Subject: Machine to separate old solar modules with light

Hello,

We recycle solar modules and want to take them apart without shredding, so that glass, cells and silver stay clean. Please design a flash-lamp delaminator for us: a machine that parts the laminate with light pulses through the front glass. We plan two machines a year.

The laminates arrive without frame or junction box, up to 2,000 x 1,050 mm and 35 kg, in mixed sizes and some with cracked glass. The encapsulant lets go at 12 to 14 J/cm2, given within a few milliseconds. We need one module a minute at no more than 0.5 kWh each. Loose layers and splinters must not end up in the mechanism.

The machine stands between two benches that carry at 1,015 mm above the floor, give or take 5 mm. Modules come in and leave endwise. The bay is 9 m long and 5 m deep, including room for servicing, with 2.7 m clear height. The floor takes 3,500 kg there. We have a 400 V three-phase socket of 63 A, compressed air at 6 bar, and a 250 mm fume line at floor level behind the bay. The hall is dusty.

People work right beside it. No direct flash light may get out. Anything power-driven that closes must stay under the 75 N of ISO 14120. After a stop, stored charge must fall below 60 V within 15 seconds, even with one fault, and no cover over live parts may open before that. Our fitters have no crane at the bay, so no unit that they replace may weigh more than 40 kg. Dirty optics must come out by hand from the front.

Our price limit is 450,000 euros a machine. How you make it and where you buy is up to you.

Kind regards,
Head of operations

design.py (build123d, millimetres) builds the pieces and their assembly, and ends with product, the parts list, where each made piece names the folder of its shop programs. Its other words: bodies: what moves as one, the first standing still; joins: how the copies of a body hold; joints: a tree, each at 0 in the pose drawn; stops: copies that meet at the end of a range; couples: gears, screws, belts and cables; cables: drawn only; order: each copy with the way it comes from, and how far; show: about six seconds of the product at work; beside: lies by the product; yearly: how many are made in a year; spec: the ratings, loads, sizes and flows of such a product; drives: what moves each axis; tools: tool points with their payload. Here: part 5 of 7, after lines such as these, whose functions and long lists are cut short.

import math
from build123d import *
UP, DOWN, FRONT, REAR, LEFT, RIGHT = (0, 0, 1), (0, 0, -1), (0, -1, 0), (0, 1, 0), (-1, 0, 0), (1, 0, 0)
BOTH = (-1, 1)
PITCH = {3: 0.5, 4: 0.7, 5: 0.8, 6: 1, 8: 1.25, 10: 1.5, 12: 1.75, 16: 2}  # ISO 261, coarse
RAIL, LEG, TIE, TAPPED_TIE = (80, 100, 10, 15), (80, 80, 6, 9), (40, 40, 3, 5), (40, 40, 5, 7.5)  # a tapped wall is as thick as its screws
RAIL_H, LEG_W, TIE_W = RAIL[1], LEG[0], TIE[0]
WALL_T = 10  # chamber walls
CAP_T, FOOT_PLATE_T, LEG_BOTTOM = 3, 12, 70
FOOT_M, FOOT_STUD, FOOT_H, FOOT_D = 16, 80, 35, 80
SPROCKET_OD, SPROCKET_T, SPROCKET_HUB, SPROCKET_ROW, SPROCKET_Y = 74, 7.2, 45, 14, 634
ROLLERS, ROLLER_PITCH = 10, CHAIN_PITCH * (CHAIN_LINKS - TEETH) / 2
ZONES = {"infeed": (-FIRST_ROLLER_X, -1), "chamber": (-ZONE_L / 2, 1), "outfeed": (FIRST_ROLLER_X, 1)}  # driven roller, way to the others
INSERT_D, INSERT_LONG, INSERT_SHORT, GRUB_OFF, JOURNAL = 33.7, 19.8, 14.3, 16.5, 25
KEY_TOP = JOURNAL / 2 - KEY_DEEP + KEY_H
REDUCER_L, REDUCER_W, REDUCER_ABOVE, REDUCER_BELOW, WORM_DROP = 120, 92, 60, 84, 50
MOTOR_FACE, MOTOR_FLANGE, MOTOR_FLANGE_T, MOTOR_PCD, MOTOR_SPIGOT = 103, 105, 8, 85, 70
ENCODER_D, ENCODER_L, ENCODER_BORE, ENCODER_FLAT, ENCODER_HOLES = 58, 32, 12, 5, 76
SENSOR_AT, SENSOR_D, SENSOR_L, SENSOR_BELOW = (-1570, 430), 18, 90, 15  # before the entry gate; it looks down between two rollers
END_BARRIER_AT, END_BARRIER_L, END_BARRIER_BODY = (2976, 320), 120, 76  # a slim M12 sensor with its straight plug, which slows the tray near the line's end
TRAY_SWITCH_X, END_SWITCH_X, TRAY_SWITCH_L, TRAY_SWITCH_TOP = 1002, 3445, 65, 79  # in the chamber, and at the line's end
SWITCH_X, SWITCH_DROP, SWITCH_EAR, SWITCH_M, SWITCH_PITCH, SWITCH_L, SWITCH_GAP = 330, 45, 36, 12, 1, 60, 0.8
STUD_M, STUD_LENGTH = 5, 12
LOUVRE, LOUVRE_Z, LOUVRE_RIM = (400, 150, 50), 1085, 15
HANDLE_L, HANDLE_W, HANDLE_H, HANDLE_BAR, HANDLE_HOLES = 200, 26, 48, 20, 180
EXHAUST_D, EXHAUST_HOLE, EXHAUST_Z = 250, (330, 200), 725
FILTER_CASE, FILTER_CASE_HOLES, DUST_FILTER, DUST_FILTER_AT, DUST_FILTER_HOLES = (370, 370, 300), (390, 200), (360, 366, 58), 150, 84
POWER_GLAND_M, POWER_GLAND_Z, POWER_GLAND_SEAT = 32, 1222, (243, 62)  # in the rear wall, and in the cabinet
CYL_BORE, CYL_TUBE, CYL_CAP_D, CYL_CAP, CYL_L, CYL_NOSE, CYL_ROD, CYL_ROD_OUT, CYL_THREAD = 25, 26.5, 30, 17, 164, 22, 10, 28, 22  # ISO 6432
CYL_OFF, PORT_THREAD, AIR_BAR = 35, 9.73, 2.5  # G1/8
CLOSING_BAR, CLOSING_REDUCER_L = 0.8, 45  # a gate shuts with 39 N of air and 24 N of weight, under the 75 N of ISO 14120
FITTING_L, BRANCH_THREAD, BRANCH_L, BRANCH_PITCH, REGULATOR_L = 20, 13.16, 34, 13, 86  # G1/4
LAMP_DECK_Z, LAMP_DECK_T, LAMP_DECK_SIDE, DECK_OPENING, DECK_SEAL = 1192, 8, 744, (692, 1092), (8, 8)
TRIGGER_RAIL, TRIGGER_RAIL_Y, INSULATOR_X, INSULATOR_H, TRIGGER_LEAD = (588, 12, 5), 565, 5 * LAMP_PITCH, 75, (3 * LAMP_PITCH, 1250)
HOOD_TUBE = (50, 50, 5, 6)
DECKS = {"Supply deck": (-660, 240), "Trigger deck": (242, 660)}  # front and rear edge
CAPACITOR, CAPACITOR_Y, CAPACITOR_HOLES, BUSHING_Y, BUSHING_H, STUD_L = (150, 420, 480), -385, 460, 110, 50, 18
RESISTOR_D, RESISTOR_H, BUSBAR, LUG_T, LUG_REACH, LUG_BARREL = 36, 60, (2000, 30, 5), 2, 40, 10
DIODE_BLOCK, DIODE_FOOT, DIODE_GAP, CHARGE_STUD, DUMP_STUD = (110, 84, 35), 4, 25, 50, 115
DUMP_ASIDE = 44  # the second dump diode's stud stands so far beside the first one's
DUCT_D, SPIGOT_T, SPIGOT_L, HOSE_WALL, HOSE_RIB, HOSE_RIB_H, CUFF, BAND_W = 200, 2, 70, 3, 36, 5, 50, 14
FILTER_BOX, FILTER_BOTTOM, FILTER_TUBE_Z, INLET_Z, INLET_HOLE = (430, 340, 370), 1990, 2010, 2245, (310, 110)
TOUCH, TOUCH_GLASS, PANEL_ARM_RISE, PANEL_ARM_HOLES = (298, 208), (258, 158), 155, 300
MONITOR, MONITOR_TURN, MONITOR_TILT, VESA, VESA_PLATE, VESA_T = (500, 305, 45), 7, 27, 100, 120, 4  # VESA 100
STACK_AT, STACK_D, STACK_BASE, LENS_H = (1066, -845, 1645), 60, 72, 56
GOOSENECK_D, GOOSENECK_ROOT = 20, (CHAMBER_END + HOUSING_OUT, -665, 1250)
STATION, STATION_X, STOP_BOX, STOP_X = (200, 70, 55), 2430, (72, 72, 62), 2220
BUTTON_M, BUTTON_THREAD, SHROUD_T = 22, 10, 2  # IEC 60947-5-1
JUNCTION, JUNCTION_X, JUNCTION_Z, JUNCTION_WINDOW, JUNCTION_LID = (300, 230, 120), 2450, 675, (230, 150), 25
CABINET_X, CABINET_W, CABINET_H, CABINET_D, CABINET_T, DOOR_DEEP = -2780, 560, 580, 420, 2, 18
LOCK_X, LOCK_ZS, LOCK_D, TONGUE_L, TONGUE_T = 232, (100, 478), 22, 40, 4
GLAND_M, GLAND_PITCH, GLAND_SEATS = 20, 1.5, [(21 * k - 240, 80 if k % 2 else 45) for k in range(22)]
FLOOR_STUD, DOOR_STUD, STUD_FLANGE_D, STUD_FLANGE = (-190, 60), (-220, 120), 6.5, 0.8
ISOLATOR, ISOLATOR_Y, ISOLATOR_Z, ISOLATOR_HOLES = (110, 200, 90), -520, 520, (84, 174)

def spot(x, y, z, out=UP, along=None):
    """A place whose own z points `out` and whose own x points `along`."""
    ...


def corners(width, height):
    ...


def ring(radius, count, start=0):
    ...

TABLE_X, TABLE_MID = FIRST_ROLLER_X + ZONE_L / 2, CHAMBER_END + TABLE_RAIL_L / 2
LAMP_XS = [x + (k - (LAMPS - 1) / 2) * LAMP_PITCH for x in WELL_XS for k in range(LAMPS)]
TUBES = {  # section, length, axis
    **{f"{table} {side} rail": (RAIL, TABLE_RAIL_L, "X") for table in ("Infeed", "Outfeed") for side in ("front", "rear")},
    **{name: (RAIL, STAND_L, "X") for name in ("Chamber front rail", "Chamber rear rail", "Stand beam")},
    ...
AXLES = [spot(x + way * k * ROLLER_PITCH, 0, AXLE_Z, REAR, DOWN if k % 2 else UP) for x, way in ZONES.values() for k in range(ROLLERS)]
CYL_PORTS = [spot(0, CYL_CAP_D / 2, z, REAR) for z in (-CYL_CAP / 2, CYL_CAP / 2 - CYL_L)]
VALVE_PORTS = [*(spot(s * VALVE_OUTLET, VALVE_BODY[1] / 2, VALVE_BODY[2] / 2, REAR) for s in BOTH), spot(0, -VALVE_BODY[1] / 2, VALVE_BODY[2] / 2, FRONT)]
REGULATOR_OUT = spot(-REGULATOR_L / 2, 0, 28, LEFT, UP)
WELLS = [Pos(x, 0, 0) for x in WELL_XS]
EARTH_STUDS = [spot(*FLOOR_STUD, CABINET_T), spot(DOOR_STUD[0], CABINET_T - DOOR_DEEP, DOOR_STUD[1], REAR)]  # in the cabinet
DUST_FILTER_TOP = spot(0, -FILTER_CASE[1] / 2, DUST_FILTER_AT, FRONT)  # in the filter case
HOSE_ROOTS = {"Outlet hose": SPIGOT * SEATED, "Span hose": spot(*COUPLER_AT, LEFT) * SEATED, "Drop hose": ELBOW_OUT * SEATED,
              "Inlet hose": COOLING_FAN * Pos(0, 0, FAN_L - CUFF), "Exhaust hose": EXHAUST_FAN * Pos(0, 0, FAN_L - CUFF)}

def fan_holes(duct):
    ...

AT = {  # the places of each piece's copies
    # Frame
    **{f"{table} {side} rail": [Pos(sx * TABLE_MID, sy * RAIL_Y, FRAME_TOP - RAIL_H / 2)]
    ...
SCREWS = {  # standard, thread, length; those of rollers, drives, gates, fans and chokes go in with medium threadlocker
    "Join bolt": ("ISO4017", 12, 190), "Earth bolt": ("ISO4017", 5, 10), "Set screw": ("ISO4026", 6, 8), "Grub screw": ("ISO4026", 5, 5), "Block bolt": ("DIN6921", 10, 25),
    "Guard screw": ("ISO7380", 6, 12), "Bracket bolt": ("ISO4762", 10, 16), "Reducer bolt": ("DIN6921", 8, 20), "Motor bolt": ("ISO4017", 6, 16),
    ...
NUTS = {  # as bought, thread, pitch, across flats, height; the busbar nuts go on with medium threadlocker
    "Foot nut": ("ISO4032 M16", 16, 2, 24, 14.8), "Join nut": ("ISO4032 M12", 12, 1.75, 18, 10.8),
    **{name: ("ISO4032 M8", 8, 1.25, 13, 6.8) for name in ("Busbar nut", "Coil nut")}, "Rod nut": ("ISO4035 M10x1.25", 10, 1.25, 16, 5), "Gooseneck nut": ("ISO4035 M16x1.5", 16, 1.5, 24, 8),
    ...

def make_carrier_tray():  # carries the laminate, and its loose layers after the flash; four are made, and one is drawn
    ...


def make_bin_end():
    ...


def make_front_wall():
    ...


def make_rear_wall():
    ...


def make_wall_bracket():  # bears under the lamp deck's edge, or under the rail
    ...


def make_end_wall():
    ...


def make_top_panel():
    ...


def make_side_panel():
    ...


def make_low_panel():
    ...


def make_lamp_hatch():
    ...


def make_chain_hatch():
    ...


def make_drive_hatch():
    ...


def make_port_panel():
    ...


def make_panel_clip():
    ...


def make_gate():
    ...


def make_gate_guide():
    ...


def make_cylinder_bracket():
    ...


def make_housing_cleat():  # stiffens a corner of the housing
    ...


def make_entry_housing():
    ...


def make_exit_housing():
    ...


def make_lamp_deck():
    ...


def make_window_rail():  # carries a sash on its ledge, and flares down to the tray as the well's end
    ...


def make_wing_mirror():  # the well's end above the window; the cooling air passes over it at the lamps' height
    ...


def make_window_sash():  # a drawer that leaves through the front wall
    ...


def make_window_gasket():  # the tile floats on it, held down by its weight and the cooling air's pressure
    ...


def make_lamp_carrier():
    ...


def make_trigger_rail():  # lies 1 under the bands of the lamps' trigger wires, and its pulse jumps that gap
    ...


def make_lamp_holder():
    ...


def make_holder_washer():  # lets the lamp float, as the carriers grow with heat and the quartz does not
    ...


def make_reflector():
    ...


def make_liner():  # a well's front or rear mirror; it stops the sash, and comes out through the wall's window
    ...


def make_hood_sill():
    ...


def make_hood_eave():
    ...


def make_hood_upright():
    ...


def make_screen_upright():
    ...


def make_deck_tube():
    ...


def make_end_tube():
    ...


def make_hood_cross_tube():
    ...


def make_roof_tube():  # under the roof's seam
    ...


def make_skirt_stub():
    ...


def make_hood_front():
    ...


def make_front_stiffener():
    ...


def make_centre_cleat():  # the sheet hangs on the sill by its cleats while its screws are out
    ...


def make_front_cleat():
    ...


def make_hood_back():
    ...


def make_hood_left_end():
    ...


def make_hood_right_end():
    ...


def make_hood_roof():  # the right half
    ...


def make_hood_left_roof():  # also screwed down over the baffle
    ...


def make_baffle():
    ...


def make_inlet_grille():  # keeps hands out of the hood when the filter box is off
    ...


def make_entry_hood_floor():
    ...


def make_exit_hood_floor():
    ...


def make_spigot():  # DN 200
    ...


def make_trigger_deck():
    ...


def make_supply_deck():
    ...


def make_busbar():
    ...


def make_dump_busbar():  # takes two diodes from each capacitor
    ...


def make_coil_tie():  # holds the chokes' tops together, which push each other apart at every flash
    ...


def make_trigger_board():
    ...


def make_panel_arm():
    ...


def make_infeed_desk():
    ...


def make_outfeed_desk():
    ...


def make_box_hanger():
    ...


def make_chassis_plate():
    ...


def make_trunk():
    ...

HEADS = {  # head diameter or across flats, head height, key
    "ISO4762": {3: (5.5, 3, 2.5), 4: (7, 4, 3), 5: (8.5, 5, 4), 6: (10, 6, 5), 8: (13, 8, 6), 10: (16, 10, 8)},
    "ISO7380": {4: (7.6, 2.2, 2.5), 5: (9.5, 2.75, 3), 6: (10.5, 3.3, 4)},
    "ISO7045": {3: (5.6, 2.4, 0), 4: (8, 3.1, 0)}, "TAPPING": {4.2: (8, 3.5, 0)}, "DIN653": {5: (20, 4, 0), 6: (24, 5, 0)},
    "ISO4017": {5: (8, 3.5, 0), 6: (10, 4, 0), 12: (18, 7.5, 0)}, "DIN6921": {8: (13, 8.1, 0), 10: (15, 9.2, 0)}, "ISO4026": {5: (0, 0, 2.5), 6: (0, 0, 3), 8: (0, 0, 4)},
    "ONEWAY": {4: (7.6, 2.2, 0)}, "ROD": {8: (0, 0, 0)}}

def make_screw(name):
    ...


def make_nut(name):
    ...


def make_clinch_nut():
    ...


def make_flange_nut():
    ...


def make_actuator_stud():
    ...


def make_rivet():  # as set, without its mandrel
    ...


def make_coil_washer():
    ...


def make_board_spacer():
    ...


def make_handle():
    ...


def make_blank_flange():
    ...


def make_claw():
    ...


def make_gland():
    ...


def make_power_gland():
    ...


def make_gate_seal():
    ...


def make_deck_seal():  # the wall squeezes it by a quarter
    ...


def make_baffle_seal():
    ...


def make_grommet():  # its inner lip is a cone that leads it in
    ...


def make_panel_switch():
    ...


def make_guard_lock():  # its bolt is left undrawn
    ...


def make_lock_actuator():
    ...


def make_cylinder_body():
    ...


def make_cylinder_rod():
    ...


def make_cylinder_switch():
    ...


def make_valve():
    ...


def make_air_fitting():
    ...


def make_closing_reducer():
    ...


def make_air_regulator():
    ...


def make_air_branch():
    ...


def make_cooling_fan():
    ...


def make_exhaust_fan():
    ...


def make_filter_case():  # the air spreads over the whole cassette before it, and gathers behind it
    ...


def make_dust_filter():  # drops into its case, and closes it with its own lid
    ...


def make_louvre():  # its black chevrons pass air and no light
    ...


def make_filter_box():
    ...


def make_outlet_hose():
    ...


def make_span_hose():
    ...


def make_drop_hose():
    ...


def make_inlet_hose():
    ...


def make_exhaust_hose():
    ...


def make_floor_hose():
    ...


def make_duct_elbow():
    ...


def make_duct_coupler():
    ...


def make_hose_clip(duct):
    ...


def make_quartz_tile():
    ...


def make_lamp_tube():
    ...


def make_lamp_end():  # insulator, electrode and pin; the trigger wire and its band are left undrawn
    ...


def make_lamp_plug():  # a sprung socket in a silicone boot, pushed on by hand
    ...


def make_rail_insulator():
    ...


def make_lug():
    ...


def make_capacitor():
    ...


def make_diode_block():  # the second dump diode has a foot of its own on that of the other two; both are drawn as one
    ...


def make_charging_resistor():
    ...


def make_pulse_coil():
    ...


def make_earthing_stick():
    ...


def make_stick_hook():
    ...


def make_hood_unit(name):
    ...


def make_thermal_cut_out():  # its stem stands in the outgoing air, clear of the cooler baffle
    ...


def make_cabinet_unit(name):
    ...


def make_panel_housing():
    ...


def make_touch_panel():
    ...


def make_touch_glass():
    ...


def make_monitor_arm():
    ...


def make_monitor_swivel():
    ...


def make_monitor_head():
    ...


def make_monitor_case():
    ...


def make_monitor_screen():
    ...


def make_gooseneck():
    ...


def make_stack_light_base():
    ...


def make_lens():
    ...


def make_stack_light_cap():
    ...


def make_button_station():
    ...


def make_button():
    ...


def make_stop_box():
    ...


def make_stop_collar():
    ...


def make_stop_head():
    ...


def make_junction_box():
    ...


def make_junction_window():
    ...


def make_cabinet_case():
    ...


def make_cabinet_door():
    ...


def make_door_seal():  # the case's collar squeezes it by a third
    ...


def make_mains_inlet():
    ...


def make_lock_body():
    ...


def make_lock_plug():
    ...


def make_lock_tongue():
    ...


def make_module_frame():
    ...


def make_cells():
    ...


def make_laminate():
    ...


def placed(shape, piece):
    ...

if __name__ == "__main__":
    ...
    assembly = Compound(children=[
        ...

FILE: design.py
        *placed(make_bin_end(), "Bin end"),  # Bin end
        *placed(make_front_wall(), "Front wall"),  # Front wall
        *placed(make_rear_wall(), "Rear wall"),  # Rear wall
        *placed(make_screw("Wall screw"), "Wall screw"),  # Wall screw
        *placed(make_wall_bracket(), "Wall bracket"),  # Wall bracket
        *placed(make_screw("Wall bracket screw"), "Wall bracket screw"),  # Wall bracket screw
        *placed(make_end_wall(), "End wall"),  # End wall
        *placed(make_screw("End wall screw"), "End wall screw"),  # End wall screw
        *placed(make_top_panel(), "Top panel"),  # Top panel
        *placed(make_side_panel(), "Side panel"),  # Side panel
        *placed(make_port_panel(), "Port panel"),  # Port panel
        *placed(make_low_panel(), "Low panel"),  # Low panel
        *placed(make_panel_switch(), "Panel switch"),  # Panel switch
        *placed(make_nut("Switch nut"), "Switch nut"),  # Switch nut
        *placed(make_guard_lock(), "Guard lock"),  # Guard lock
        *placed(make_screw("Guard lock screw"), "Guard lock screw"),  # Guard lock screw
        *placed(make_lock_actuator(), "Lock actuator"),  # Lock actuator
        *placed(make_actuator_stud(), "Actuator stud"),  # Actuator stud
        *placed(make_flange_nut(), "Actuator nut"),  # Actuator nut
        *placed(make_lamp_hatch(), "Lamp hatch"),  # Lamp hatch
        *placed(make_chain_hatch(), "Chain hatch"),  # Chain hatch
        *placed(make_drive_hatch(), "Drive hatch"),  # Drive hatch
        *placed(make_screw("Hatch screw"), "Hatch screw"),  # Hatch screw
        *placed(make_louvre(), "Louvre"),  # Louvre
        *placed(make_screw("Louvre screw"), "Louvre screw"),  # Louvre screw
        *placed(make_screw("Thumb screw"), "Thumb screw"),  # Thumb screw
        *placed(make_panel_clip(), "Panel clip"),  # Panel clip
        *placed(make_screw("Clip screw"), "Clip screw"),  # Clip screw
        *placed(make_handle(), "Handle"),  # Handle
        *placed(make_screw("Handle screw"), "Handle screw"),  # Handle screw
        *placed(make_blank_flange(), "Blank flange"),  # Blank flange
        *placed(make_claw(), "Claw"),  # Claw
        *placed(make_screw("Claw screw"), "Claw screw"),  # Claw screw
        *placed(make_clinch_nut(), "Claw nut"),  # Claw nut
        *placed(make_filter_case(), "Filter case"),  # Filter case
        *placed(make_screw("Filter case screw"), "Filter case screw"),  # Filter case screw
        *placed(make_dust_filter(), "Dust filter"),  # Dust filter
        *placed(make_screw("Filter screw"), "Filter screw"),  # Filter screw
        *placed(make_exhaust_fan(), "Exhaust fan"),  # Exhaust fan
        *placed(make_screw("Fan screw"), "Fan screw"),  # Fan screw
        *placed(make_gland(), "Wall gland"),  # Wall gland
        *placed(make_power_gland(), "Power gland"),  # Power gland
        *placed(make_nut("Power gland nut"), "Power gland nut"),  # Power gland nut
        *placed(make_air_regulator(), "Air regulator"),  # Air regulator
        *placed(make_air_branch(), "Air branch"),  # Air branch
        *placed(make_screw("Regulator screw"), "Regulator screw"),  # Regulator screw
        *placed(make_gate(), "Gate"),  # Gate
        *placed(make_gate_seal(), "Gate seal"),  # Gate seal
        *placed(make_panel_switch(), "Gate switch"),  # Gate switch
        *placed(make_gate_guide(), "Gate guide"),  # Gate guide
        *placed(make_screw("Guide screw"), "Guide screw"),  # Guide screw
        *placed(make_cylinder_bracket(), "Cylinder bracket"),  # Cylinder bracket
        *placed(make_screw("Cylinder bolt"), "Cylinder bolt"),  # Cylinder bolt
        *placed(make_cylinder_body(), "Cylinder body"),  # Cylinder body
        *placed(make_cylinder_rod(), "Cylinder rod"),  # Cylinder rod
        *placed(make_cylinder_switch(), "Cylinder switch"),  # Cylinder switch
        *placed(make_nut("Nose nut"), "Nose nut"),  # Nose nut
        *placed(make_nut("Rod nut"), "Rod nut"),  # Rod nut
        *placed(make_valve(), "Valve"),  # Valve
        *placed(make_screw("Valve screw"), "Valve screw"),  # Valve screw
        *placed(make_air_fitting(), "Air fitting"),  # Air fitting
        *placed(make_closing_reducer(), "Closing reducer"),  # Closing reducer
        *placed(make_entry_housing(), "Entry housing"),  # Entry housing
        *placed(make_exit_housing(), "Exit housing"),  # Exit housing
        *placed(make_screw("Housing screw"), "Housing screw"),  # Housing screw
        *placed(make_housing_cleat(), "Housing cleat"),  # Housing cleat
        *placed(make_rivet(), "Housing rivet"),  # Housing rivet
        *placed(make_grommet(), "Grommet"),  # Grommet
        *placed(make_lamp_deck(), "Lamp deck"),  # Lamp deck
        *placed(make_screw("Lamp deck screw"), "Lamp deck screw"),  # Lamp deck screw
        *placed(make_deck_seal(), "Deck seal"),  # Deck seal
        *placed(make_window_rail(), "Window rail"),  # Window rail
        *placed(make_wing_mirror(), "Wing mirror"),  # Wing mirror
        *placed(make_screw("Mirror screw"), "Mirror screw"),  # Mirror screw
        *placed(make_window_sash(), "Window sash"),  # Window sash
        *placed(make_window_gasket(), "Window gasket"),  # Window gasket
        *placed(make_quartz_tile(), "Quartz tile"),  # Quartz tile
        *placed(make_lamp_carrier(), "Lamp carrier"),  # Lamp carrier
        *placed(make_screw("Carrier screw"), "Carrier screw"),  # Carrier screw
        *placed(make_rail_insulator(), "Rail insulator"),  # Rail insulator
        *placed(make_trigger_rail(), "Trigger rail"),  # Trigger rail
        *placed(make_screw("Trigger rail screw"), "Trigger rail screw"),  # Trigger rail screw
        *placed(make_lamp_tube(), "Lamp tube"),  # Lamp tube
        *placed(make_lamp_end(), "Lamp end"),  # Lamp end
        *placed(make_lamp_holder(), "Lamp holder"),  # Lamp holder
        *placed(make_holder_washer(), "Holder washer"),  # Holder washer
        *placed(make_lamp_plug(), "Lamp plug"),  # Lamp plug
        *placed(make_reflector(), "Reflector"),  # Reflector
        *placed(make_screw("Reflector screw"), "Reflector screw"),  # Reflector screw
        *placed(make_clinch_nut(), "Reflector nut"),  # Reflector nut
        *placed(make_liner(), "Liner"),  # Liner
        *placed(make_screw("Liner screw"), "Liner screw"),  # Liner screw
        *placed(make_hood_sill(), "Hood sill"),  # Hood sill
        *placed(make_hood_eave(), "Hood eave"),  # Hood eave
        *placed(make_hood_upright(), "Hood upright"),  # Hood upright
        *placed(make_screen_upright(), "Screen upright"),  # Screen upright
        *placed(make_deck_tube(), "Deck tube"),  # Deck tube
        *placed(make_end_tube(), "End tube"),  # End tube
        *placed(make_hood_cross_tube(), "Hood cross tube"),  # Hood cross tube
        *placed(make_roof_tube(), "Roof tube"),  # Roof tube
        *placed(make_skirt_stub(), "Skirt stub"),  # Skirt stub
        *placed(make_screw("Hood bolt"), "Hood bolt"),  # Hood bolt
        *placed(make_inlet_grille(), "Inlet grille"),  # Inlet grille
        *placed(make_baffle(), "Baffle"),  # Baffle
        *placed(make_baffle_seal(), "Baffle seal"),  # Baffle seal
        *placed(make_screw("Baffle screw"), "Baffle screw"),  # Baffle screw
        *placed(make_entry_hood_floor(), "Entry hood floor"),  # Entry hood floor
        *placed(make_exit_hood_floor(), "Exit hood floor"),  # Exit hood floor
        *placed(make_hood_front(), "Hood front"),  # Hood front
        *placed(make_front_stiffener(), "Front stiffener"),  # Front stiffener
        *placed(make_centre_cleat(), "Centre cleat"),  # Centre cleat
        *placed(make_front_cleat(), "Front cleat"),  # Front cleat
        *placed(make_rivet(), "Hood rivet"),  # Hood rivet
        *placed(make_hood_back(), "Hood back"),  # Hood back
        *placed(make_hood_left_end(), "Hood left end"),  # Hood left end
        *placed(make_hood_right_end(), "Hood right end"),  # Hood right end
        *placed(make_hood_roof(), "Hood roof"),  # Hood roof
        *placed(make_hood_left_roof(), "Hood left roof"),  # Hood left roof
        *placed(make_screw("Skin screw"), "Skin screw"),  # Skin screw
        *placed(make_screw("One-way screw"), "One-way screw"),  # One-way screw
        *placed(make_trigger_deck(), "Trigger deck"),  # Trigger deck
        *placed(make_supply_deck(), "Supply deck"),  # Supply deck
        *placed(make_screw("Supply deck screw"), "Supply deck screw"),  # Supply deck screw
        *placed(make_capacitor(), "Capacitor"),  # Capacitor
        *placed(make_screw("Capacitor bolt"), "Capacitor bolt"),  # Capacitor bolt
        *placed(make_lug(), "Capacitor lug"),  # Capacitor lug
        *placed(make_diode_block(), "Diode block"),  # Diode block
        *placed(make_charging_resistor(), "Charging resistor"),  # Charging resistor
        *placed(make_busbar(), "Busbar"),  # Busbar
        *placed(make_dump_busbar(), "Dump busbar"),  # Dump busbar
        *placed(make_nut("Busbar nut"), "Busbar nut"),  # Busbar nut
        *placed(make_pulse_coil(), "Pulse coil"),  # Pulse coil
        *placed(make_coil_tie(), "Coil tie"),  # Coil tie
        *placed(make_screw("Coil bolt"), "Coil bolt"),  # Coil bolt
        *placed(make_coil_washer(), "Coil washer"),  # Coil washer
        *placed(make_nut("Coil nut"), "Coil nut"),  # Coil nut
        *placed(make_trigger_board(), "Trigger board"),  # Trigger board
        *placed(make_board_spacer(), "Board spacer"),  # Board spacer
        *placed(make_screw("Board screw"), "Board screw"),  # Board screw
        *placed(make_hood_unit("Charger"), "Charger"),  # Charger
        *placed(make_hood_unit("Voltage monitor"), "Voltage monitor"),  # Voltage monitor
        *placed(make_hood_unit("Air switch"), "Air switch"),  # Air switch
        *placed(make_hood_unit("Dump resistor"), "Dump resistor"),  # Dump resistor
        *placed(make_hood_unit("Dump relay"), "Dump relay"),  # Dump relay
        *placed(make_hood_unit("Igniter"), "Igniter"),  # Igniter
        *placed(make_thermal_cut_out(), "Thermal cut-out"),  # Thermal cut-out
        *placed(make_screw("Supply screw"), "Supply screw"),  # Supply screw
        *placed(make_earthing_stick(), "Earthing stick"),  # Earthing stick
        *placed(make_stick_hook(), "Stick hook"),  # Stick hook
        *placed(make_screw("Hook screw"), "Hook screw"),  # Hook screw
        *placed(make_spigot(), "Spigot"),  # Spigot
        *placed(make_outlet_hose(), "Outlet hose"),  # Outlet hose
        *placed(make_span_hose(), "Span hose"),  # Span hose
        *placed(make_drop_hose(), "Drop hose"),  # Drop hose
        *placed(make_inlet_hose(), "Inlet hose"),  # Inlet hose
        *placed(make_exhaust_hose(), "Exhaust hose"),  # Exhaust hose
        *placed(make_duct_elbow(), "Duct elbow"),  # Duct elbow
        *placed(make_duct_coupler(), "Duct coupler"),  # Duct coupler
        *placed(make_hose_clip(DUCT_D), "Hose clip"),  # Hose clip
        *placed(make_hose_clip(EXHAUST_D), "Exhaust clip"),  # Exhaust clip
        *placed(make_filter_box(), "Filter box"),  # Filter box
        *placed(make_screw("Filter box screw"), "Filter box screw"),  # Filter box screw
        *placed(make_cooling_fan(), "Cooling fan"),  # Cooling fan
        *placed(make_floor_hose(), "Floor hose"),  # Floor hose
        *placed(make_panel_arm(), "Panel arm"),  # Panel arm
        *placed(make_monitor_arm(), "Monitor arm"),  # Monitor arm
        *placed(make_monitor_swivel(), "Monitor swivel"),  # Monitor swivel
        *placed(make_monitor_head(), "Monitor head"),  # Monitor head
        *placed(make_screw("Arm screw"), "Arm screw"),  # Arm screw
        *placed(make_panel_housing(), "Panel housing"),  # Panel housing
        *placed(make_touch_panel(), "Touch panel"),  # Touch panel
        *placed(make_touch_glass(), "Touch glass"),  # Touch glass
        *placed(make_screw("Panel screw"), "Panel screw"),  # Panel screw
        *placed(make_monitor_case(), "Monitor case"),  # Monitor case
        *placed(make_monitor_screen(), "Monitor screen"),  # Monitor screen
        *placed(make_screw("Monitor screw"), "Monitor screw"),  # Monitor screw
        *placed(make_gooseneck(), "Gooseneck"),  # Gooseneck
        *placed(make_nut("Gooseneck nut"), "Gooseneck nut"),  # Gooseneck nut
        *placed(make_stack_light_base(), "Stack light base"),  # Stack light base
        *placed(make_lens(), "Green lens"),  # Green lens
        *placed(make_lens(), "Amber lens"),  # Amber lens
        *placed(make_lens(), "Red lens"),  # Red lens
        *placed(make_stack_light_cap(), "Stack light cap"),  # Stack light cap
        *placed(make_infeed_desk(), "Infeed desk"),  # Infeed desk
        *placed(make_outfeed_desk(), "Outfeed desk"),  # Outfeed desk
        *placed(make_screw("Desk screw"), "Desk screw"),  # Desk screw
        *placed(make_button_station(), "Button station"),  # Button station
        *placed(make_button(), "Red button"),  # Red button
        *placed(make_button(), "Blue button"),  # Blue button
        *placed(make_button(), "White button"),  # White button
        *placed(make_stop_box(), "Stop box"),  # Stop box
        *placed(make_stop_collar(), "Stop collar"),  # Stop collar
        *placed(make_stop_head(), "Stop head"),  # Stop head
        *placed(make_screw("Station screw"), "Station screw"),  # Station screw
        *placed(make_box_hanger(), "Box hanger"),  # Box hanger
        *placed(make_screw("Hanger screw"), "Hanger screw"),  # Hanger screw
        *placed(make_junction_box(), "Junction box"),  # Junction box
        *placed(make_junction_window(), "Junction window"),  # Junction window
        *placed(make_screw("Junction screw"), "Junction screw"),  # Junction screw
        *placed(make_cabinet_case(), "Cabinet case"),  # Cabinet case
        *placed(make_screw("Cabinet screw"), "Cabinet screw"),  # Cabinet screw
        *placed(make_cabinet_door(), "Cabinet door"),  # Cabinet door
        *placed(make_door_seal(), "Door seal"),  # Door seal
        *placed(make_flange_nut(), "Earth nut"),  # Earth nut
        *placed(make_lock_body(), "Lock body"),  # Lock body
        *placed(make_lock_plug(), "Lock plug"),  # Lock plug
        *placed(make_nut("Lock nut"), "Lock nut"),  # Lock nut
        *placed(make_lock_tongue(), "Lock tongue"),  # Lock tongue
        *placed(make_screw("Tongue screw"), "Tongue screw"),  # Tongue screw
        *placed(make_chassis_plate(), "Chassis plate"),  # Chassis plate
        *placed(make_screw("Chassis screw"), "Chassis screw"),  # Chassis screw
        *placed(make_cabinet_unit("Inverter"), "Inverter"),  # Inverter
        *placed(make_cabinet_unit("Power supply"), "Power supply"),  # Power supply
        *placed(make_cabinet_unit("Fan breaker"), "Fan breaker"),  # Fan breaker
        *placed(make_cabinet_unit("Breaker"), "Breaker"),  # Breaker
        *placed(make_cabinet_unit("Controller"), "Controller"),  # Controller
        *placed(make_cabinet_unit("Safety relay"), "Safety relay"),  # Safety relay
        *placed(make_cabinet_unit("Contactor"), "Contactor"),  # Contactor
        *placed(make_cabinet_unit("Drive breaker"), "Drive breaker"),  # Drive breaker
        *placed(make_cabinet_unit("Terminal strip"), "Terminal strip"),  # Terminal strip
        *placed(make_screw("Unit screw"), "Unit screw"),  # Unit screw
        *placed(make_gland(), "Cabinet gland"),  # Cabinet gland
        *placed(make_nut("Gland nut"), "Gland nut"),  # Gland nut
        *placed(make_mains_inlet(), "Mains inlet"),  # Mains inlet
        *placed(make_screw("Inlet screw"), "Inlet screw"),  # Inlet screw
        *placed(make_trunk(), "Trunk"),  # Trunk
        *placed(make_screw("Trunk screw"), "Trunk screw"),  # Trunk screw
        *placed(make_module_frame(), "Module frame"),  # Module frame
        *placed(make_cells(), "Blue cells"),  # Blue cells
        *placed(make_cells(), "Black cells"),  # Black cells
        *placed(make_carrier_tray(), "Carrier tray"),  # Carrier tray
        *placed(make_laminate(), "Laminate"),  # Laminate
    ])


# ---------------------------------------------------------------- Product: pieces

def copies(*pieces, where=lambda at: True):
    return [f"{piece}-{k + 1}" for piece in pieces for k, place in enumerate(AT[piece]) if where(place.position)]


def share(k, count, *pieces):
    """The k-th of `count` equal shares of each piece's copies."""
    return [f"{piece}-{n + 1}" for piece in pieces for n in range(k * len(AT[piece]) // count, (k + 1) * len(AT[piece]) // count)]


def place_of(copy):
    piece, number = copy.rsplit("-", 1)
    return AT[piece][int(number) - 1]


def listed(vector):
    return [round(v, 3) for v in Vector(vector)]


def made(material, finish, *pieces):
    return {piece: {"folder": piece.lower().replace(" ", "_"), "material": material, "finish": finish} for piece in pieces}


def bought(name, material, finish, grams, *threads):
    return {"bought": name, "material": material, "finish": finish, "grams": grams, **({"threads": list(threads)} if threads else {})}


def thread(male, d, length, place=Pos(), pitch=None):
    """A thread that runs from the place along its z."""
    return {"male": male, "d": d, "pitch": pitch or PITCH[d], "from": listed(place.position), "to": listed((place * Pos(0, 0, length)).position)}


def screw_entry(standard, d, length):
    if standard == "DIN6921":
        return bought(f"hex flange bolt M{d} x {length}, class 8.8, zinc plated, DIN 6921", "steel", "zinc steel", round(0.013 * d * d * length), thread(True, d, -length))
    if standard == "DIN653":
        head, height, socket = HEADS[standard][d]
        return bought(f"knurled thumb screw M{d} x {length}, low, head {head} x {height}", "stainless steel 303", "stainless steel", round(0.007 * head * head * height), thread(True, d, -length))
    if standard == "ONEWAY":
        return bought(f"one-way round-head screw M{d} x {length}, stainless steel", "stainless steel", "stainless steel", round(0.0095 * d * d * length, 1), thread(True, d, -length))
    return {"bought": f"{standard} {'' if standard == 'TAPPING' else 'M'}{d}x{length}", "finish": "zinc steel"}


def nut_entry(name, d, pitch, across_flats, height):
    grams = round(0.0079 * height * (0.87 * across_flats ** 2 - 0.79 * d ** 2))
    return {"bought": name} if name.startswith("ISO") else bought(name, "steel", "zinc steel", grams, thread(False, d, height, pitch=pitch))


HOOD_TUBES = [piece for piece, (section, length, axis) in TUBES.items() if section is HOOD_TUBE]
FRAME_TUBES = [piece for piece in TUBES if piece not in HOOD_TUBES]
FRAME_PLATES = ["Rail cap", "Foot plate", "Post cap"]
G_EIGHTH, G_QUARTER = 0.907, 1.337  # the pitches of G1/8 and G1/4
BLOCK_UNIT, MOTOR_UNIT = "housed ball bearing UCP205, bore 25, sealed", "three-phase motor 0.37 kW 400 V, four poles, flange B14 of frame 71"
REDUCER_UNIT, ENCODER_UNIT = "worm reducer size 50, 15:1, 71 B14 input, shaft 25, 80 N m", "incremental encoder 58, blind hollow shaft 12, 1024 pulses, 24 V"
CYLINDER_UNIT, LAMP_UNIT = "air cylinder ISO 6432, bore 25, stroke 100, with two reed switches", "xenon flash lamp 22 x 1100 arc with trigger wire and pin ends, cerium-doped quartz, 10 kV, 36 kJ a pulse"
PANEL_UNIT, MONITOR_UNIT = "operator station with touch display 12 inch, 24 V 25 W", "monitor 22 inch, VESA 100, 24 V 20 W"

ARM_UNIT = "monitor wall arm, VESA 100, 6 kg, that swivels and tilts on torque hinges of 8 N m"
STACK_UNIT, STATION_UNIT = "LED stack light 60, three colours, 24 V 3 W", "push-button station, four buttons 22 mm, 24 V"
JUNCTION_UNIT = "terminal box with remote input and output modules, 24 V 10 W"
DOOR_UNIT, LOCK_UNIT = "lift-off door of the control enclosure, with foamed-in seal and earth stud", "quarter-turn lock M22 with square drive and tongue"
MODULE_UNIT, HOSE_UNIT = "framed solar module, 72 cells", "spiral duct hose DN 200, PU wall on steel wire"
GLAND_ENTRY = bought("cable gland M20 x 1.5 for cables of 6 to 12 mm", "PA6", "grey plastic", 10, thread(True, GLAND_M, -9, pitch=GLAND_PITCH))
FLANGE_NUT_ENTRY = bought("serrated flange nut M5, class 8, zinc plated, DIN 6923", "steel", "zinc steel", 2.1, thread(False, STUD_M, 5))
SWITCH_ENTRY = bought("fail-safe inductive sensor M12, flush, range 4 mm, two channels, PL d, wired in series, 24 V 20 mA", "brass", "nickel", 35,
                      thread(True, SWITCH_M, SWITCH_L, Pos(0, 0, SWITCH_GAP - WALL_T), SWITCH_PITCH))
SPROCKET_THREAD = thread(False, 6, SPROCKET_HUB / 2 - KEY_TOP - 0.3, spot(KEY_TOP + 0.3, 0, 0, RIGHT))

pieces = {
    **made("mild steel S235", "black paint", *FRAME_TUBES, *FRAME_PLATES),
    **made("structural steel S355", "black paint", "Drive bracket"),
    **made("steel C45", "zinc steel", "Guard rod"),
    **made("mild steel S235", "zinc steel", "Cylinder bracket", "Infeed desk", "Outfeed desk", "Box hanger", "Chassis plate", "Crush sleeve", "Wall bracket"),
    **made("mild steel S235", "light grey paint", "Panel arm"),
    **made("mild steel S235", "bright steel", "Roller tube"),
    **made("structural steel S355", "bright steel", "Front stub", "Rear stub"),
    **made("steel DC01", "black paint", "Trunk"),
    **made("stainless steel 304", "stainless steel", "Floor plate", "Particle bin", "Bin end", "Window sash"),
    **made("aluminium 1050-H14", "aluminium", "Reflector", "Liner", "Window rail", "Wing mirror"),  # mirror sheet for lamps, which gives back 95 per cent
    **made("aluminium 6063-T6", "aluminium", *HOOD_TUBES),
    **made("aluminium 6061-T6", "aluminium", "Panel clip"),
    **made("aluminium 5052-H32", "aluminium", "Chain guard", "Guard end", "Chain shroud", "Bridge", "Infeed cover", "Outfeed cover", "Bottom sheet", "Front wall", "Rear wall", "End wall",
           "Top panel", "Side panel", "Port panel", "Low panel", "Gate", "Entry housing", "Exit housing", "Lamp deck", "Lamp carrier", "Hood front", "Hood back",
           "Hood left end", "Hood right end", "Hood roof", "Hood left roof", "Spigot", *DECKS, "Infeed chain pan", "Outfeed chain pan", "Drive guard", "Lamp hatch", "Chain hatch", "Drive hatch",
           "Baffle", "Inlet grille", "Entry hood floor", "Exit hood floor", "Switch bracket", "Carrier tray", "Bin runner", "Housing cleat", "Front stiffener", "Centre cleat", "Front cleat"),
    **made("acetal (POM)", "black plastic", "Gate guide"),
    **made("PTFE", "white plastic", "Lamp holder"),
    **made("foam", "white rubber", "Window gasket", "Holder washer"),
    **made("copper", "copper", "Busbar", "Dump busbar", "Trigger rail"),
    **made("FR4", "green plastic", "Trigger board"),
    **made("phenolic laminate", "brown plastic", "Coil tie"),  # on glass cloth, grade G-3, for the chokes' heat
    **{name: screw_entry(*screw) for name, screw in SCREWS.items()},
    **{name: nut_entry(*nut) for name, nut in NUTS.items()},
    "Claw nut": {"bought": "CLINCH M5"}, "Reflector nut": {"bought": "CLINCH M5"}, "Coil washer": {"bought": "ISO7089 M8", "finish": "zinc steel"},
    "Wall gland": GLAND_ENTRY, "Cabinet gland": GLAND_ENTRY,
    "Power gland": bought("cable gland M32 x 1.5 for cables of 13 to 21 mm", "PA6", "grey plastic", 35, thread(True, POWER_GLAND_M, -10, pitch=GLAND_PITCH)),
    "Actuator stud": {"bought": f"STUD M{STUD_M}x{STUD_LENGTH}"}, "Actuator nut": FLANGE_NUT_ENTRY, "Earth nut": FLANGE_NUT_ENTRY,
    **{name: {**bought("blind rivet 4.8 x 10, dome head, aluminium, grip 4 to 6", "aluminium", "aluminium", 1.2), "set": True} for name in ("Hood rivet", "Housing rivet")},
    "Earth washer": bought("large or penny washer M5, 30 x 1.5, zinc steel", "steel", "zinc steel", 8),
    "Board spacer": bought("aluminium round spacer M3 x 10, plain, outside 6", "aluminium", "aluminium", 0.6),
    "Key": bought("parallel key DIN6885 A 8 x 7 x 25, steel C45", "steel C45", "bright steel", 10),
    "Levelling foot": bought("levelling foot M16 x 80, base 80, 800 kg", "steel", "zinc steel", 380, thread(True, FOOT_M, FOOT_STUD)),
    "Handle": bought("bow handle, holes M6 180 apart", "PA6-GF30", "black plastic", 130, *(thread(False, 6, 13, Pos(s * HANDLE_HOLES / 2, 0, 0)) for s in BOTH)),
    "Blank flange": bought("blank flange ISO-K 100", "aluminium", "aluminium", 430),
    "Claw": bought("single claw clamp for ISO-K flanges", "aluminium", "aluminium", 13),
    "Grommet": bought("push-in rubber grommet for a 40 mm hole, 40 x 32, 2 mm panel", "rubber", "black rubber", 6),
    "Gate seal": bought("self-adhesive black pile strip 12 x 3.5", "felt", "black rubber", 15),
    "Deck seal": bought("self-adhesive silicone sponge strip 8 x 8", "foam", "white rubber", 40),
    "Baffle seal": bought("self-adhesive silicone sponge strip 20 x 15", "foam", "white rubber", 60),
    "Guide flange": bought("pressed weld-on guide flange 84 for a roller of 60", "mild steel", "bright steel", 90),
    "Pillow block": bought(BLOCK_UNIT, "cast iron", "#1d3f73 paint", 715),
    "Bearing insert": bought(BLOCK_UNIT, "bearing steel 100Cr6", "bright steel", 86, thread(False, 5, (INSERT_D - JOURNAL) / 2, spot(0, JOURNAL / 2, GRUB_OFF, REAR))),
    "Sprocket": bought("double sprocket for two simplex chains 08B-1, 17 teeth, bore 25, keyway 8", "steel C45", "blackened steel", 480, SPROCKET_THREAD),
    "Drive sprocket": bought("sprocket 08B-1, 17 teeth, bore 25, keyway 8", "steel C45", "blackened steel", 390, SPROCKET_THREAD),
    **{name: bought("roller chain 08B-1, simplex, 54 pitches", "steel", "blackened steel", 480) for name in ("Chain", "Drive chain")},
    "Reducer housing": bought(REDUCER_UNIT, "aluminium", "blue paint", 2300, *(thread(False, 8, -20, spot(0, 0, 0, REAR) * place) for place in ring(MOTOR_PCD / 2, 4, 45)),
                              *(thread(False, 4, -13, spot(s * ENCODER_HOLES / 2, -REDUCER_W, 0, FRONT)) for s in BOTH)),
    "Reducer worm": bought(REDUCER_UNIT, "case-hardened steel", "bright steel", 500),
    "Reducer output": bought(REDUCER_UNIT, "steel and bronze", "bright steel", 1200),
    "Motor stator": bought(MOTOR_UNIT, "aluminium, iron and copper", "blue paint", 5280, *(thread(False, 6, -11, place) for place in ring(MOTOR_PCD / 2, 4, 45))),
    "Motor rotor": bought(MOTOR_UNIT, "steel", "bright steel", 540),
    "Motor cowl": bought(MOTOR_UNIT, "steel", "blue paint", 180),
    "Encoder body": bought(ENCODER_UNIT, "aluminium", "black paint", 180),
    "Encoder hub": bought(ENCODER_UNIT, "stainless steel", "bright steel", 70),
    "Light barrier": bought("photoelectric sensor M18, diffuse, 24 V 30 mA", "brass", "nickel", 70, thread(True, SENSOR_D, SENSOR_L - 14, Pos(0, 0, -SENSOR_BELOW), 1)),
    "End barrier": bought("photoelectric sensor M12 with straight plug, diffuse, 24 V 25 mA", "brass", "nickel", 45, thread(True, SWITCH_M, END_BARRIER_BODY, Pos(0, 0, -SENSOR_BELOW), SWITCH_PITCH)),
    "Panel switch": SWITCH_ENTRY, "Gate switch": SWITCH_ENTRY,
    "Tray switch": bought("inductive sensor M18, 12 mm on all metals, 24 V 15 mA", "brass", "nickel", 60, thread(True, SENSOR_D, -TRAY_SWITCH_L, pitch=1)),
    "Guard lock": bought("safety switch with guard locking, 2500 N, locked without power, bolt monitored on two channels, 24 V 8 W", "PA6-GF30", "red plastic", 450),
    "Lock actuator": bought("actuator of a safety switch with guard locking", "stainless steel", "stainless steel", 50),
    "Cylinder body": bought(CYLINDER_UNIT, "stainless steel 304 and aluminium", "aluminium", 213, thread(True, CYL_NOSE, CYL_NOSE, pitch=1.5),
                            *(thread(False, PORT_THREAD, -7, port, G_EIGHTH) for port in CYL_PORTS)),
    "Cylinder rod": bought(CYLINDER_UNIT, "stainless steel", "chrome", 137, thread(True, CYL_ROD, CYL_THREAD, Pos(0, 0, CYL_ROD_OUT), 1.25)),
    "Cylinder switch": bought(CYLINDER_UNIT, "PA6", "black plastic", 12),
    "Valve": bought("solenoid valve 5/3 with throttle silencers, G1/8, 2 to 7 bar, two coils 24 V 3 W, exhausted middle, FKM seals, for surroundings to 80 C", "aluminium", "aluminium", 330, *(thread(False, PORT_THREAD, -7, port, G_EIGHTH) for port in VALVE_PORTS)),
    "Air fitting": bought("push-in pneumatic fitting G1/8, 6 mm tube, straight, 10 bar", "brass", "nickel", 12, thread(True, PORT_THREAD, -5, pitch=G_EIGHTH)),
    "Closing reducer": bought(f"push-in pressure reducer G1/8, 6 mm tube, fixed at {CLOSING_BAR} bar, with free return", "brass", "nickel", 35, thread(True, PORT_THREAD, -5, pitch=G_EIGHTH)),
    "Air regulator": bought("filter regulator G1/4 with gauge, lockable knob, 0.5 to 3 bar", "zinc and polycarbonate", "grey paint", 550, thread(False, BRANCH_THREAD, -10, REGULATOR_OUT, G_QUARTER)),
    "Air branch": bought("push-in Y fitting G1/4 for two 6 mm tubes, 10 bar", "brass", "nickel", 30, thread(True, BRANCH_THREAD, -8, pitch=G_QUARTER)),
    "Cooling fan": bought("duct fan DN 200, 230 V 350 W, 1200 m3/h at 600 Pa", "galvanised steel", "zinc steel", 5600),
    "Exhaust fan": bought("duct fan DN 250, 230 V 200 W, 1300 m3/h", "galvanised steel", "zinc steel", 6200),
    "Filter case": bought("duct filter case DN 250 for a slide-in cassette", "galvanised steel", "zinc steel", 5500,
                          *(thread(False, 6, -12, Pos(x, y, FILTER_CASE[2])) for x, y in fan_holes(EXHAUST_D)),
                          *(thread(False, 6, -15, DUST_FILTER_TOP * Pos(0, s * DUST_FILTER_HOLES / 2, 0)) for s in BOTH)),
    "Dust filter": bought("pleated dust filter cassette 360 x 366 x 58, class M, 4 m2 of medium", "polyester in an aluminium frame", "white plastic", 1800),
    "Louvre": bought("light-tight louvre 400 x 150 x 50", "aluminium", "black paint", 1100,
                     *(thread(False, 5, 15, Pos(x, y, 0)) for x, y in corners(LOUVRE[0] - LOUVRE_RIM, LOUVRE[1] - LOUVRE_RIM))),
    "Filter box": bought("duct filter box DN 200 with G4 mat", "galvanised steel", "white paint", 7500,
                         *(thread(False, 6, -12, spot(FILTER_BOX[0], 0, INLET_Z - FILTER_BOTTOM, RIGHT) * Pos(x, y, 0)) for x, y in fan_holes(DUCT_D))),
    **{name: bought(HOSE_UNIT, "TPU", "#dcd6ca plastic", grams) for name, grams in (("Outlet hose", 1300), ("Span hose", 1400), ("Drop hose", 2900), ("Inlet hose", 750))},
    "Exhaust hose": bought("spiral duct hose DN 250, PU wall on steel wire", "TPU", "black plastic", 1600),
    "Floor hose": bought("spiral duct hose DN 250, a spare length for the fume line", "TPU", "black plastic", 2000),
    "Duct elbow": bought("pressed duct bend DN 200, 90 degrees", "galvanised steel", "zinc steel", 1400),
    "Duct coupler": bought("duct coupler DN 200", "galvanised steel", "zinc steel", 400),
    "Hose clip": bought("worm-drive hose clip 190 to 210", "stainless steel", "stainless steel", 70),
    "Exhaust clip": bought("worm-drive hose clip 240 to 260", "stainless steel", "stainless steel", 85),
    "Quartz tile": bought("fused quartz pane 674 x 1084 x 4, edges ground", "glass", "clear", 6430),
    "Lamp tube": bought(LAMP_UNIT, "glass", "clear", 380),
    "Lamp end": bought(LAMP_UNIT, "ceramic and tungsten", "white paint", 160),
    "Lamp plug": bought("flash lamp connector for a 6 mm pin, in a silicone boot, 30 kV, 5 kA pulse", "silicone", "red rubber", 120),
    "Rail insulator": bought("ribbed ceramic pillar insulator 20 x 75, M5 stud and tapped top, 30 kV pulse", "ceramic and brass", "white paint", 40,
                             thread(True, STUD_M, -LAMP_DECK_T), thread(False, 5, -13, Pos(0, 0, INSULATOR_H))),
    "Capacitor lug": bought("tubular cable lug 25 mm2, M8", "copper", "tin", 12),
    "Capacitor": bought("pulse capacitor 720 uF 10 kV, metallised film, with a 2 Mohm bleeder inside", "steel and polypropylene", "grey paint", 36000,
                        *(thread(True, 8, STUD_L, Pos(0, s * BUSHING_Y, CAPACITOR[2] + BUSHING_H)) for s in BOTH)),
    "Diode block": bought("potted set of one charging and two dump diodes, 15 kV, 2 A lasting and 50 A for 1 s, two feet, M8 studs", "epoxy and copper", "black plastic", 600,
                          thread(True, 8, STUD_L, Pos(-DUMP_STUD, DUMP_ASIDE, DIODE_BLOCK[2])),
                          *(thread(True, 8, STUD_L, Pos(-reach, 0, DIODE_BLOCK[2])) for reach in (CHARGE_STUD, DUMP_STUD))),
    "Charging resistor": bought("ceramic pulse resistor 100 ohm, 10 kV, 10 kJ, M8", "ceramic and brass", "black paint", 140, thread(True, 8, STUD_L, Pos(0, 0, RESISTOR_H)), thread(False, 8, STUD_L + 2)),
    "Pulse coil": bought("potted air-cored pulse choke 1.4 mH, 10 kV, 8 kA pulse, on a cast insulating foot of 80, with cast-in glass-epoxy dowels", "copper and epoxy", "#7a3b22 plastic", 7400),
    "Charger": bought("capacitor charger 10 kV, 9 kJ/s, 400 V three-phase 10 kW", "steel and aluminium", "light grey paint", 28000),
    "Voltage monitor": bought("safety voltage monitor, twelve 10 kV dividers, relay outputs under 60 V, 24 V 10 W", "steel and epoxy", "light grey paint", 2500),
    "Air switch": bought("differential pressure switch, closes at 50 Pa, 24 V", "PA6", "grey plastic", 150),
    "Dump resistor": bought("dump resistor 220 ohm, 10 kV, 500 kJ", "ceramic in steel", "zinc steel", 9000),
    "Dump relay": bought("high-voltage relay 12 kV, normally closed, with check contact, coil 24 V 12 W", "epoxy and copper", "black plastic", 1200),
    "Igniter": bought("flash lamp igniter, 25 kV pulse against its earthed case, 24 V 12 W", "epoxy and copper", "black plastic", 600),
    "Thermal cut-out": bought("air thermostat with sensing stem, opens at 90 C, hand reset, 24 V", "PA6", "grey plastic", 80),
    "Earthing stick": bought("earthing stick 900 with discharge resistor and brass hook, 15 kV", "glass-fibre epoxy and brass", "yellow plastic", 600),
    "Stick hook": bought("wall clip for a rod of 20", "PA6", "black plastic", 10),
    "Inverter": bought("frequency inverter 0.37 kW, 400 V, 1.3 A", "ABS and aluminium", "dark grey plastic", 1000),
    "Power supply": bought("power supply 24 V 10 A, 230 V", "aluminium", "aluminium", 900),
    "Breaker": bought("circuit breaker, three poles, 400 V 63 A", "PA6", "white plastic", 380),
    "Drive breaker": bought("circuit breaker, three poles, 400 V 10 A", "PA6", "white plastic", 380),
    "Fan breaker": bought("circuit breaker, one pole and neutral, 230 V 6 A", "PA6", "white plastic", 220),
    "Controller": bought("programmable controller with three counters and three pulse outputs, 24 V 12 W", "ABS", "dark grey plastic", 450),
    "Safety relay": bought("two-channel safety relay, 24 V 3 W", "PA6", "yellow plastic", 300),
    "Contactor": bought("contactor, three poles, 400 V 65 A, coil 24 V 5 W", "PA6", "grey plastic", 950),
    "Terminal strip": bought("terminal strip, 46 ways, 500 V 32 A, its 24 V ways with fuse terminals of 4 A, its earth ways for 16 mm2 and joined by the rail", "PA6", "grey plastic", 680),
    "Mains inlet": bought("IEC 60309 inlet with lockable isolator, 400 V 63 A", "PA6", "grey plastic", 1400, *(thread(False, 4, 14, Pos(x, y, 0)) for x, y in corners(*ISOLATOR_HOLES))),
    "Panel housing": bought(PANEL_UNIT, "aluminium", "#dfe1e0 paint", 7000, *(thread(False, 6, 16, Pos(x, y, 0)) for x, y in corners(PANEL_ARM_HOLES, 2 * PANEL_ARM_RISE))),
    "Touch panel": bought(PANEL_UNIT, "aluminium", "#23282e paint", 2200),
    "Touch glass": bought(PANEL_UNIT, "glass", "#a9bcc2 paint", 150),
    **{name: bought(ARM_UNIT, "aluminium", "light grey paint", grams) for name, grams in (("Monitor arm", 950), ("Monitor swivel", 300), ("Monitor head", 290))},
    "Monitor case": bought(MONITOR_UNIT, "ABS", "dark grey plastic", 2600, *(thread(False, 4, 12, Pos(x, y, 0)) for x, y in corners(VESA, VESA))),
    "Monitor screen": bought(MONITOR_UNIT, "glass", "black paint", 600),
    "Gooseneck": bought("gooseneck 20 mm x 760, M16x1.5 both ends, holds 4 N m", "steel", "black plastic", 900, thread(True, 16, 14, spot(0, 0, 0, LEFT), 1.5),
                        thread(True, 16, 14, Pos(Vector(STACK_AT) - Vector(GOOSENECK_ROOT)), 1.5)),
    "Stack light base": bought(STACK_UNIT, "PA6", "black plastic", 80, thread(False, 16, 20, pitch=1.5)),
    **{f"{colour} lens": bought(STACK_UNIT, "PC", f"{tint} plastic", 55) for colour, tint in (("Green", "#1f7a3a"), ("Amber", "#e08a12"), ("Red", "#b0201c"))},
    "Stack light cap": bought(STACK_UNIT, "PC", "#7c1a18 plastic", 15),
    "Button station": bought(STATION_UNIT, "PC", "#e4e6e4 plastic", 380),
    **{f"{colour} button": bought(STATION_UNIT, "PC", f"{colour.lower()} plastic", 4) for colour in ("Red", "Blue", "White")},
    "Stop box": bought("emergency stop switch in its enclosure, two break contacts, 24 V", "PC", "yellow plastic", 180, thread(False, BUTTON_M, -BUTTON_THREAD, Pos(0, 0, STOP_BOX[2]), 1.5)),
    "Stop collar": bought("lobed guard collar for a mushroom head", "PC", "yellow plastic", 45),
    "Stop head": bought("mushroom head 40, M22, twist to release", "PC", "red plastic", 30, thread(True, BUTTON_M, -BUTTON_THREAD, pitch=1.5)),
    "Junction box": bought(JUNCTION_UNIT, "PC", "light grey plastic", 3200, *(thread(False, 5, 15, Pos(x, y, 0)) for x, y in corners(JUNCTION[0] - 24, JUNCTION[1] - 24))),
    "Junction window": bought(JUNCTION_UNIT, "PC", "#a3b2b2 plastic", 125),
    "Cabinet case": bought(f"sheet-steel control enclosure {CABINET_W} x {CABINET_H} x {CABINET_D}, IP54, with hinge pins and earth stud, ordered with its holes", "steel DC01", "#d4d7d3 paint", 21000,
                           thread(True, STUD_M, STUD_LENGTH - STUD_FLANGE, EARTH_STUDS[0] * Pos(0, 0, STUD_FLANGE))),
    "Cabinet door": bought(DOOR_UNIT, "steel DC01", "#d4d7d3 paint", 5700, thread(True, STUD_M, STUD_LENGTH - STUD_FLANGE, EARTH_STUDS[1] * Pos(0, 0, STUD_FLANGE))),
    "Door seal": bought(DOOR_UNIT, "foam", "dark grey rubber", 40),
    "Lock body": bought(LOCK_UNIT, "zinc", "grey paint", 55, thread(True, LOCK_D, -DOOR_DEEP, pitch=1.5)),
    "Lock plug": bought(LOCK_UNIT, "zinc", "black paint", 25, thread(False, 5, 14, Pos(0, 0, 0.2 - DOOR_DEEP - CABINET_T - TONGUE_T))),
    "Lock tongue": bought("tongue 40 for a quarter-turn lock", "steel", "zinc steel", 20),
    "Module frame": {**bought(MODULE_UNIT, "aluminium and glass", "#d9dde0 paint", 21000), "prop": True},
    "Blue cells": {**bought(MODULE_UNIT, "silicon", "#24406e paint", 800), "prop": True},
    "Black cells": {**bought(MODULE_UNIT, "silicon", "#12101f paint", 800), "prop": True},
    "Laminate": {**bought("solar module without frame and junction box, 1956 x 992", "glass", "#24406e paint", 19000), "prop": True}}

pieces["Foot plate"]["threads"] = [thread(False, FOOT_M, FOOT_PLATE_T)]

# ---------------------------------------------------------------- Product: welds, bodies and joints


def extent(copy):
    """The box round a tube or plate of a weldment."""
    piece = copy.rsplit("-", 1)[0]
    if piece in TUBES:
        (width, height, wall, radius), length, axis = TUBES[piece]
        half = Vector({"X": (length, width, height), "Y": (width, length, height), "Z": (width, height, length)}[axis]) / 2
        low, high = -half, half
    elif piece == "Rail cap":
        low, high = (0, -RAIL[0] / 2, -RAIL_H / 2), (CAP_T, RAIL[0] / 2, RAIL_H / 2)
    else:
        low, high = (-LEG_W / 2, -LEG_W / 2, 0), (LEG_W / 2, LEG_W / 2, FOOT_PLATE_T)
    return [sorted(pair) for pair in zip(*((place_of(copy) * Pos(corner)).position for corner in (low, high)))]


def welds(members):
    """A weld wherever two members meet face to face."""
    boxes, seams = {copy: extent(copy) for copy in members}, []
    for k, a in enumerate(members):
        for b in members[:k]:
            overlap = sorted(min(p[1], q[1]) - max(p[0], q[0]) for p, q in zip(boxes[a], boxes[b]))
            if abs(overlap[0]) < 0.01 and overlap[1] > 15:
                seams.append([a, b, "weld"])
    return seams


def nearest(copy, *pieces):
    return min(copies(*pieces), key=lambda other: (place_of(other).position - place_of(copy).position).length)


ROLLER_NAMES = [f"{zone} roller {k + 1}" for zone in ZONES for k in range(ROLLERS)]
GATES, LOCK_NAMES = ("exit gate", "entry gate"), ("lower lock", "upper lock")
CLIPPED = (*list(HOSE_ROOTS)[:-1], "Outlet hose", "Span hose", "Exhaust hose")  # the hose of each clip
LOCKED = ("Top panel-1", "Lamp hatch-1", "Hood front-1", "Hood back-1")  # the cover of each guard lock
OUTPUT_KEYS = [[f"{piece}-{len(AXLES) + k + 1}" for piece in ("Key", "Set screw")] for k in range(len(ZONES))]

bodies = {
    "frame": ["Post-1"],
    **{name: [*share(k, len(AXLES), "Roller tube", "Guide flange", "Front stub", "Rear stub", "Sprocket", "Bearing insert", "Grub screw"), f"Key-{k + 1}", f"Set screw-{k + 1}"] for k, name in enumerate(ROLLER_NAMES)},
    **{f"{zone} drive": share(k, len(ZONES), "Reducer output", "Drive sprocket", "Encoder hub") + OUTPUT_KEYS[k] for k, zone in enumerate(ZONES)},
    **{f"{zone} motor": share(k, len(ZONES), "Motor rotor", "Reducer worm") for k, zone in enumerate(ZONES)},
    **{name: share(k, 2, "Gate", "Cylinder rod", "Rod nut") for k, name in enumerate(GATES)},
    "door": copies("Cabinet door", "Door seal", "Lock body", "Lock nut") + share(1, 2, "Earth nut"),
    **{name: share(k, 2, "Lock plug", "Lock tongue", "Tongue screw") for k, name in enumerate(LOCK_NAMES)},
    "monitor swivel": copies("Monitor swivel"), "monitor tilt": copies("Monitor head", "Monitor case", "Monitor screen", "Monitor screw"),
    "laminate": ["Carrier tray-1", "Laminate-1"]}

joins = [
    *welds(copies(*FRAME_TUBES, *FRAME_PLATES)), *welds(copies(*HOOD_TUBES)),
    *([part, f"Roller tube-{k + 1}", "weld"] for k in range(len(AXLES)) for part in share(k, len(AXLES), "Front stub", "Rear stub", "Guide flange")),
    *([end, nearest(end, "Chain guard"), "weld"] for end in copies("Guard end")), *([end, "Particle bin-1", "weld"] for end in copies("Bin end")),
    *([nut, "Port panel-1", "press"] for nut in copies("Claw nut")),
    *([nut, nearest(nut, "Lamp carrier"), "press"] for nut in copies("Reflector nut")),
    *([stud, cover, "press"] for k, cover in enumerate(LOCKED) for stud in share(k, len(LOCKED), "Actuator stud")),
    *([rivet, "Hood front-1", "stake"] for rivet in copies("Hood rivet")),
    *([rivet, nearest(rivet, "Entry housing", "Exit housing"), "stake"] for rivet in copies("Housing rivet")),
    *([seal, nearest(seal, sheet), "glue"] for piece, sheet in (("Gate seal", "End wall"), ("Deck seal", "Lamp deck"), ("Baffle seal", "Baffle"), ("Window gasket", "Window sash"),
                                                                   ("Holder washer", "Lamp carrier")) for seal in copies(piece)),
    *([f"Window sash-{k + 1}", rail, "rests"] for k in range(len(WELLS)) for rail in share(k, len(WELLS), "Window rail")),
    *([tile, gasket, "rests"] for tile, gasket in zip(copies("Quartz tile"), copies("Window gasket"))),
    *([end, tube, "glue"] for k, tube in enumerate(copies("Lamp tube")) for end in share(k, len(LAMP_XS), "Lamp end")),  # cemented by the lamp's maker
    *([plug, end, "press"] for plug, end in zip(copies("Lamp plug"), copies("Lamp end"))),
    *([grommet, f"{sheet}-1", "snap"] for grommet, sheet in zip(copies("Grommet"), ("Entry housing", "Exit housing", "Exit housing", "Baffle", "Entry hood floor"))),
    ["Spigot-1", "Hood left end-1", "weld"],
    *([rod, "Trigger deck-1", "glue"] for rod in copies("Coil bolt")),  # threadlocker: the rods stay in the deck when a choke is changed
    *([switch, "Front wall-1", "glue"] for switch in copies("Panel switch")),  # threadlocker keeps each sensor's gap to its panel or gate
    *([switch, wall, "glue"] for switch, wall in zip(copies("Gate switch"), copies("End wall"))),
    ["Touch glass-1", "Touch panel-1", "glue"], ["Monitor screen-1", "Monitor case-1", "glue"],
    *(["Particle bin-1", runner, "rests"] for runner in copies("Bin runner")), *(["Earthing stick-1", hook, "rests"] for hook in copies("Stick hook")),
    ["Laminate-1", "Carrier tray-1", "rests"],
    *([clip, f"{hose}-1", "clamp"] for clip, hose in zip(copies("Hose clip", "Exhaust clip"), CLIPPED)),
    # A cuff is a push fit that its clip squeezes, and coupler and elbow hang from the building by straps
    *([f"{hose}-1", f"{spigot}-1", "press"] for hose, spigot in (("Outlet hose", "Spigot"), ("Outlet hose", "Duct coupler"), ("Span hose", "Duct coupler"),
                                                                   ("Span hose", "Duct elbow"), ("Drop hose", "Duct elbow"), ("Inlet hose", "Cooling fan"), ("Exhaust hose", "Exhaust fan")))]


def hinge(name, place, on="frame", **more):
    """A hinge about the place's z, named as the body that it moves."""
    return {"name": name, "type": "hinge", "on": on, "moves": name, "at": listed(place.position), "axis": listed(Plane(place).z_dir), **more}


FEED = 2 * TABLE_X
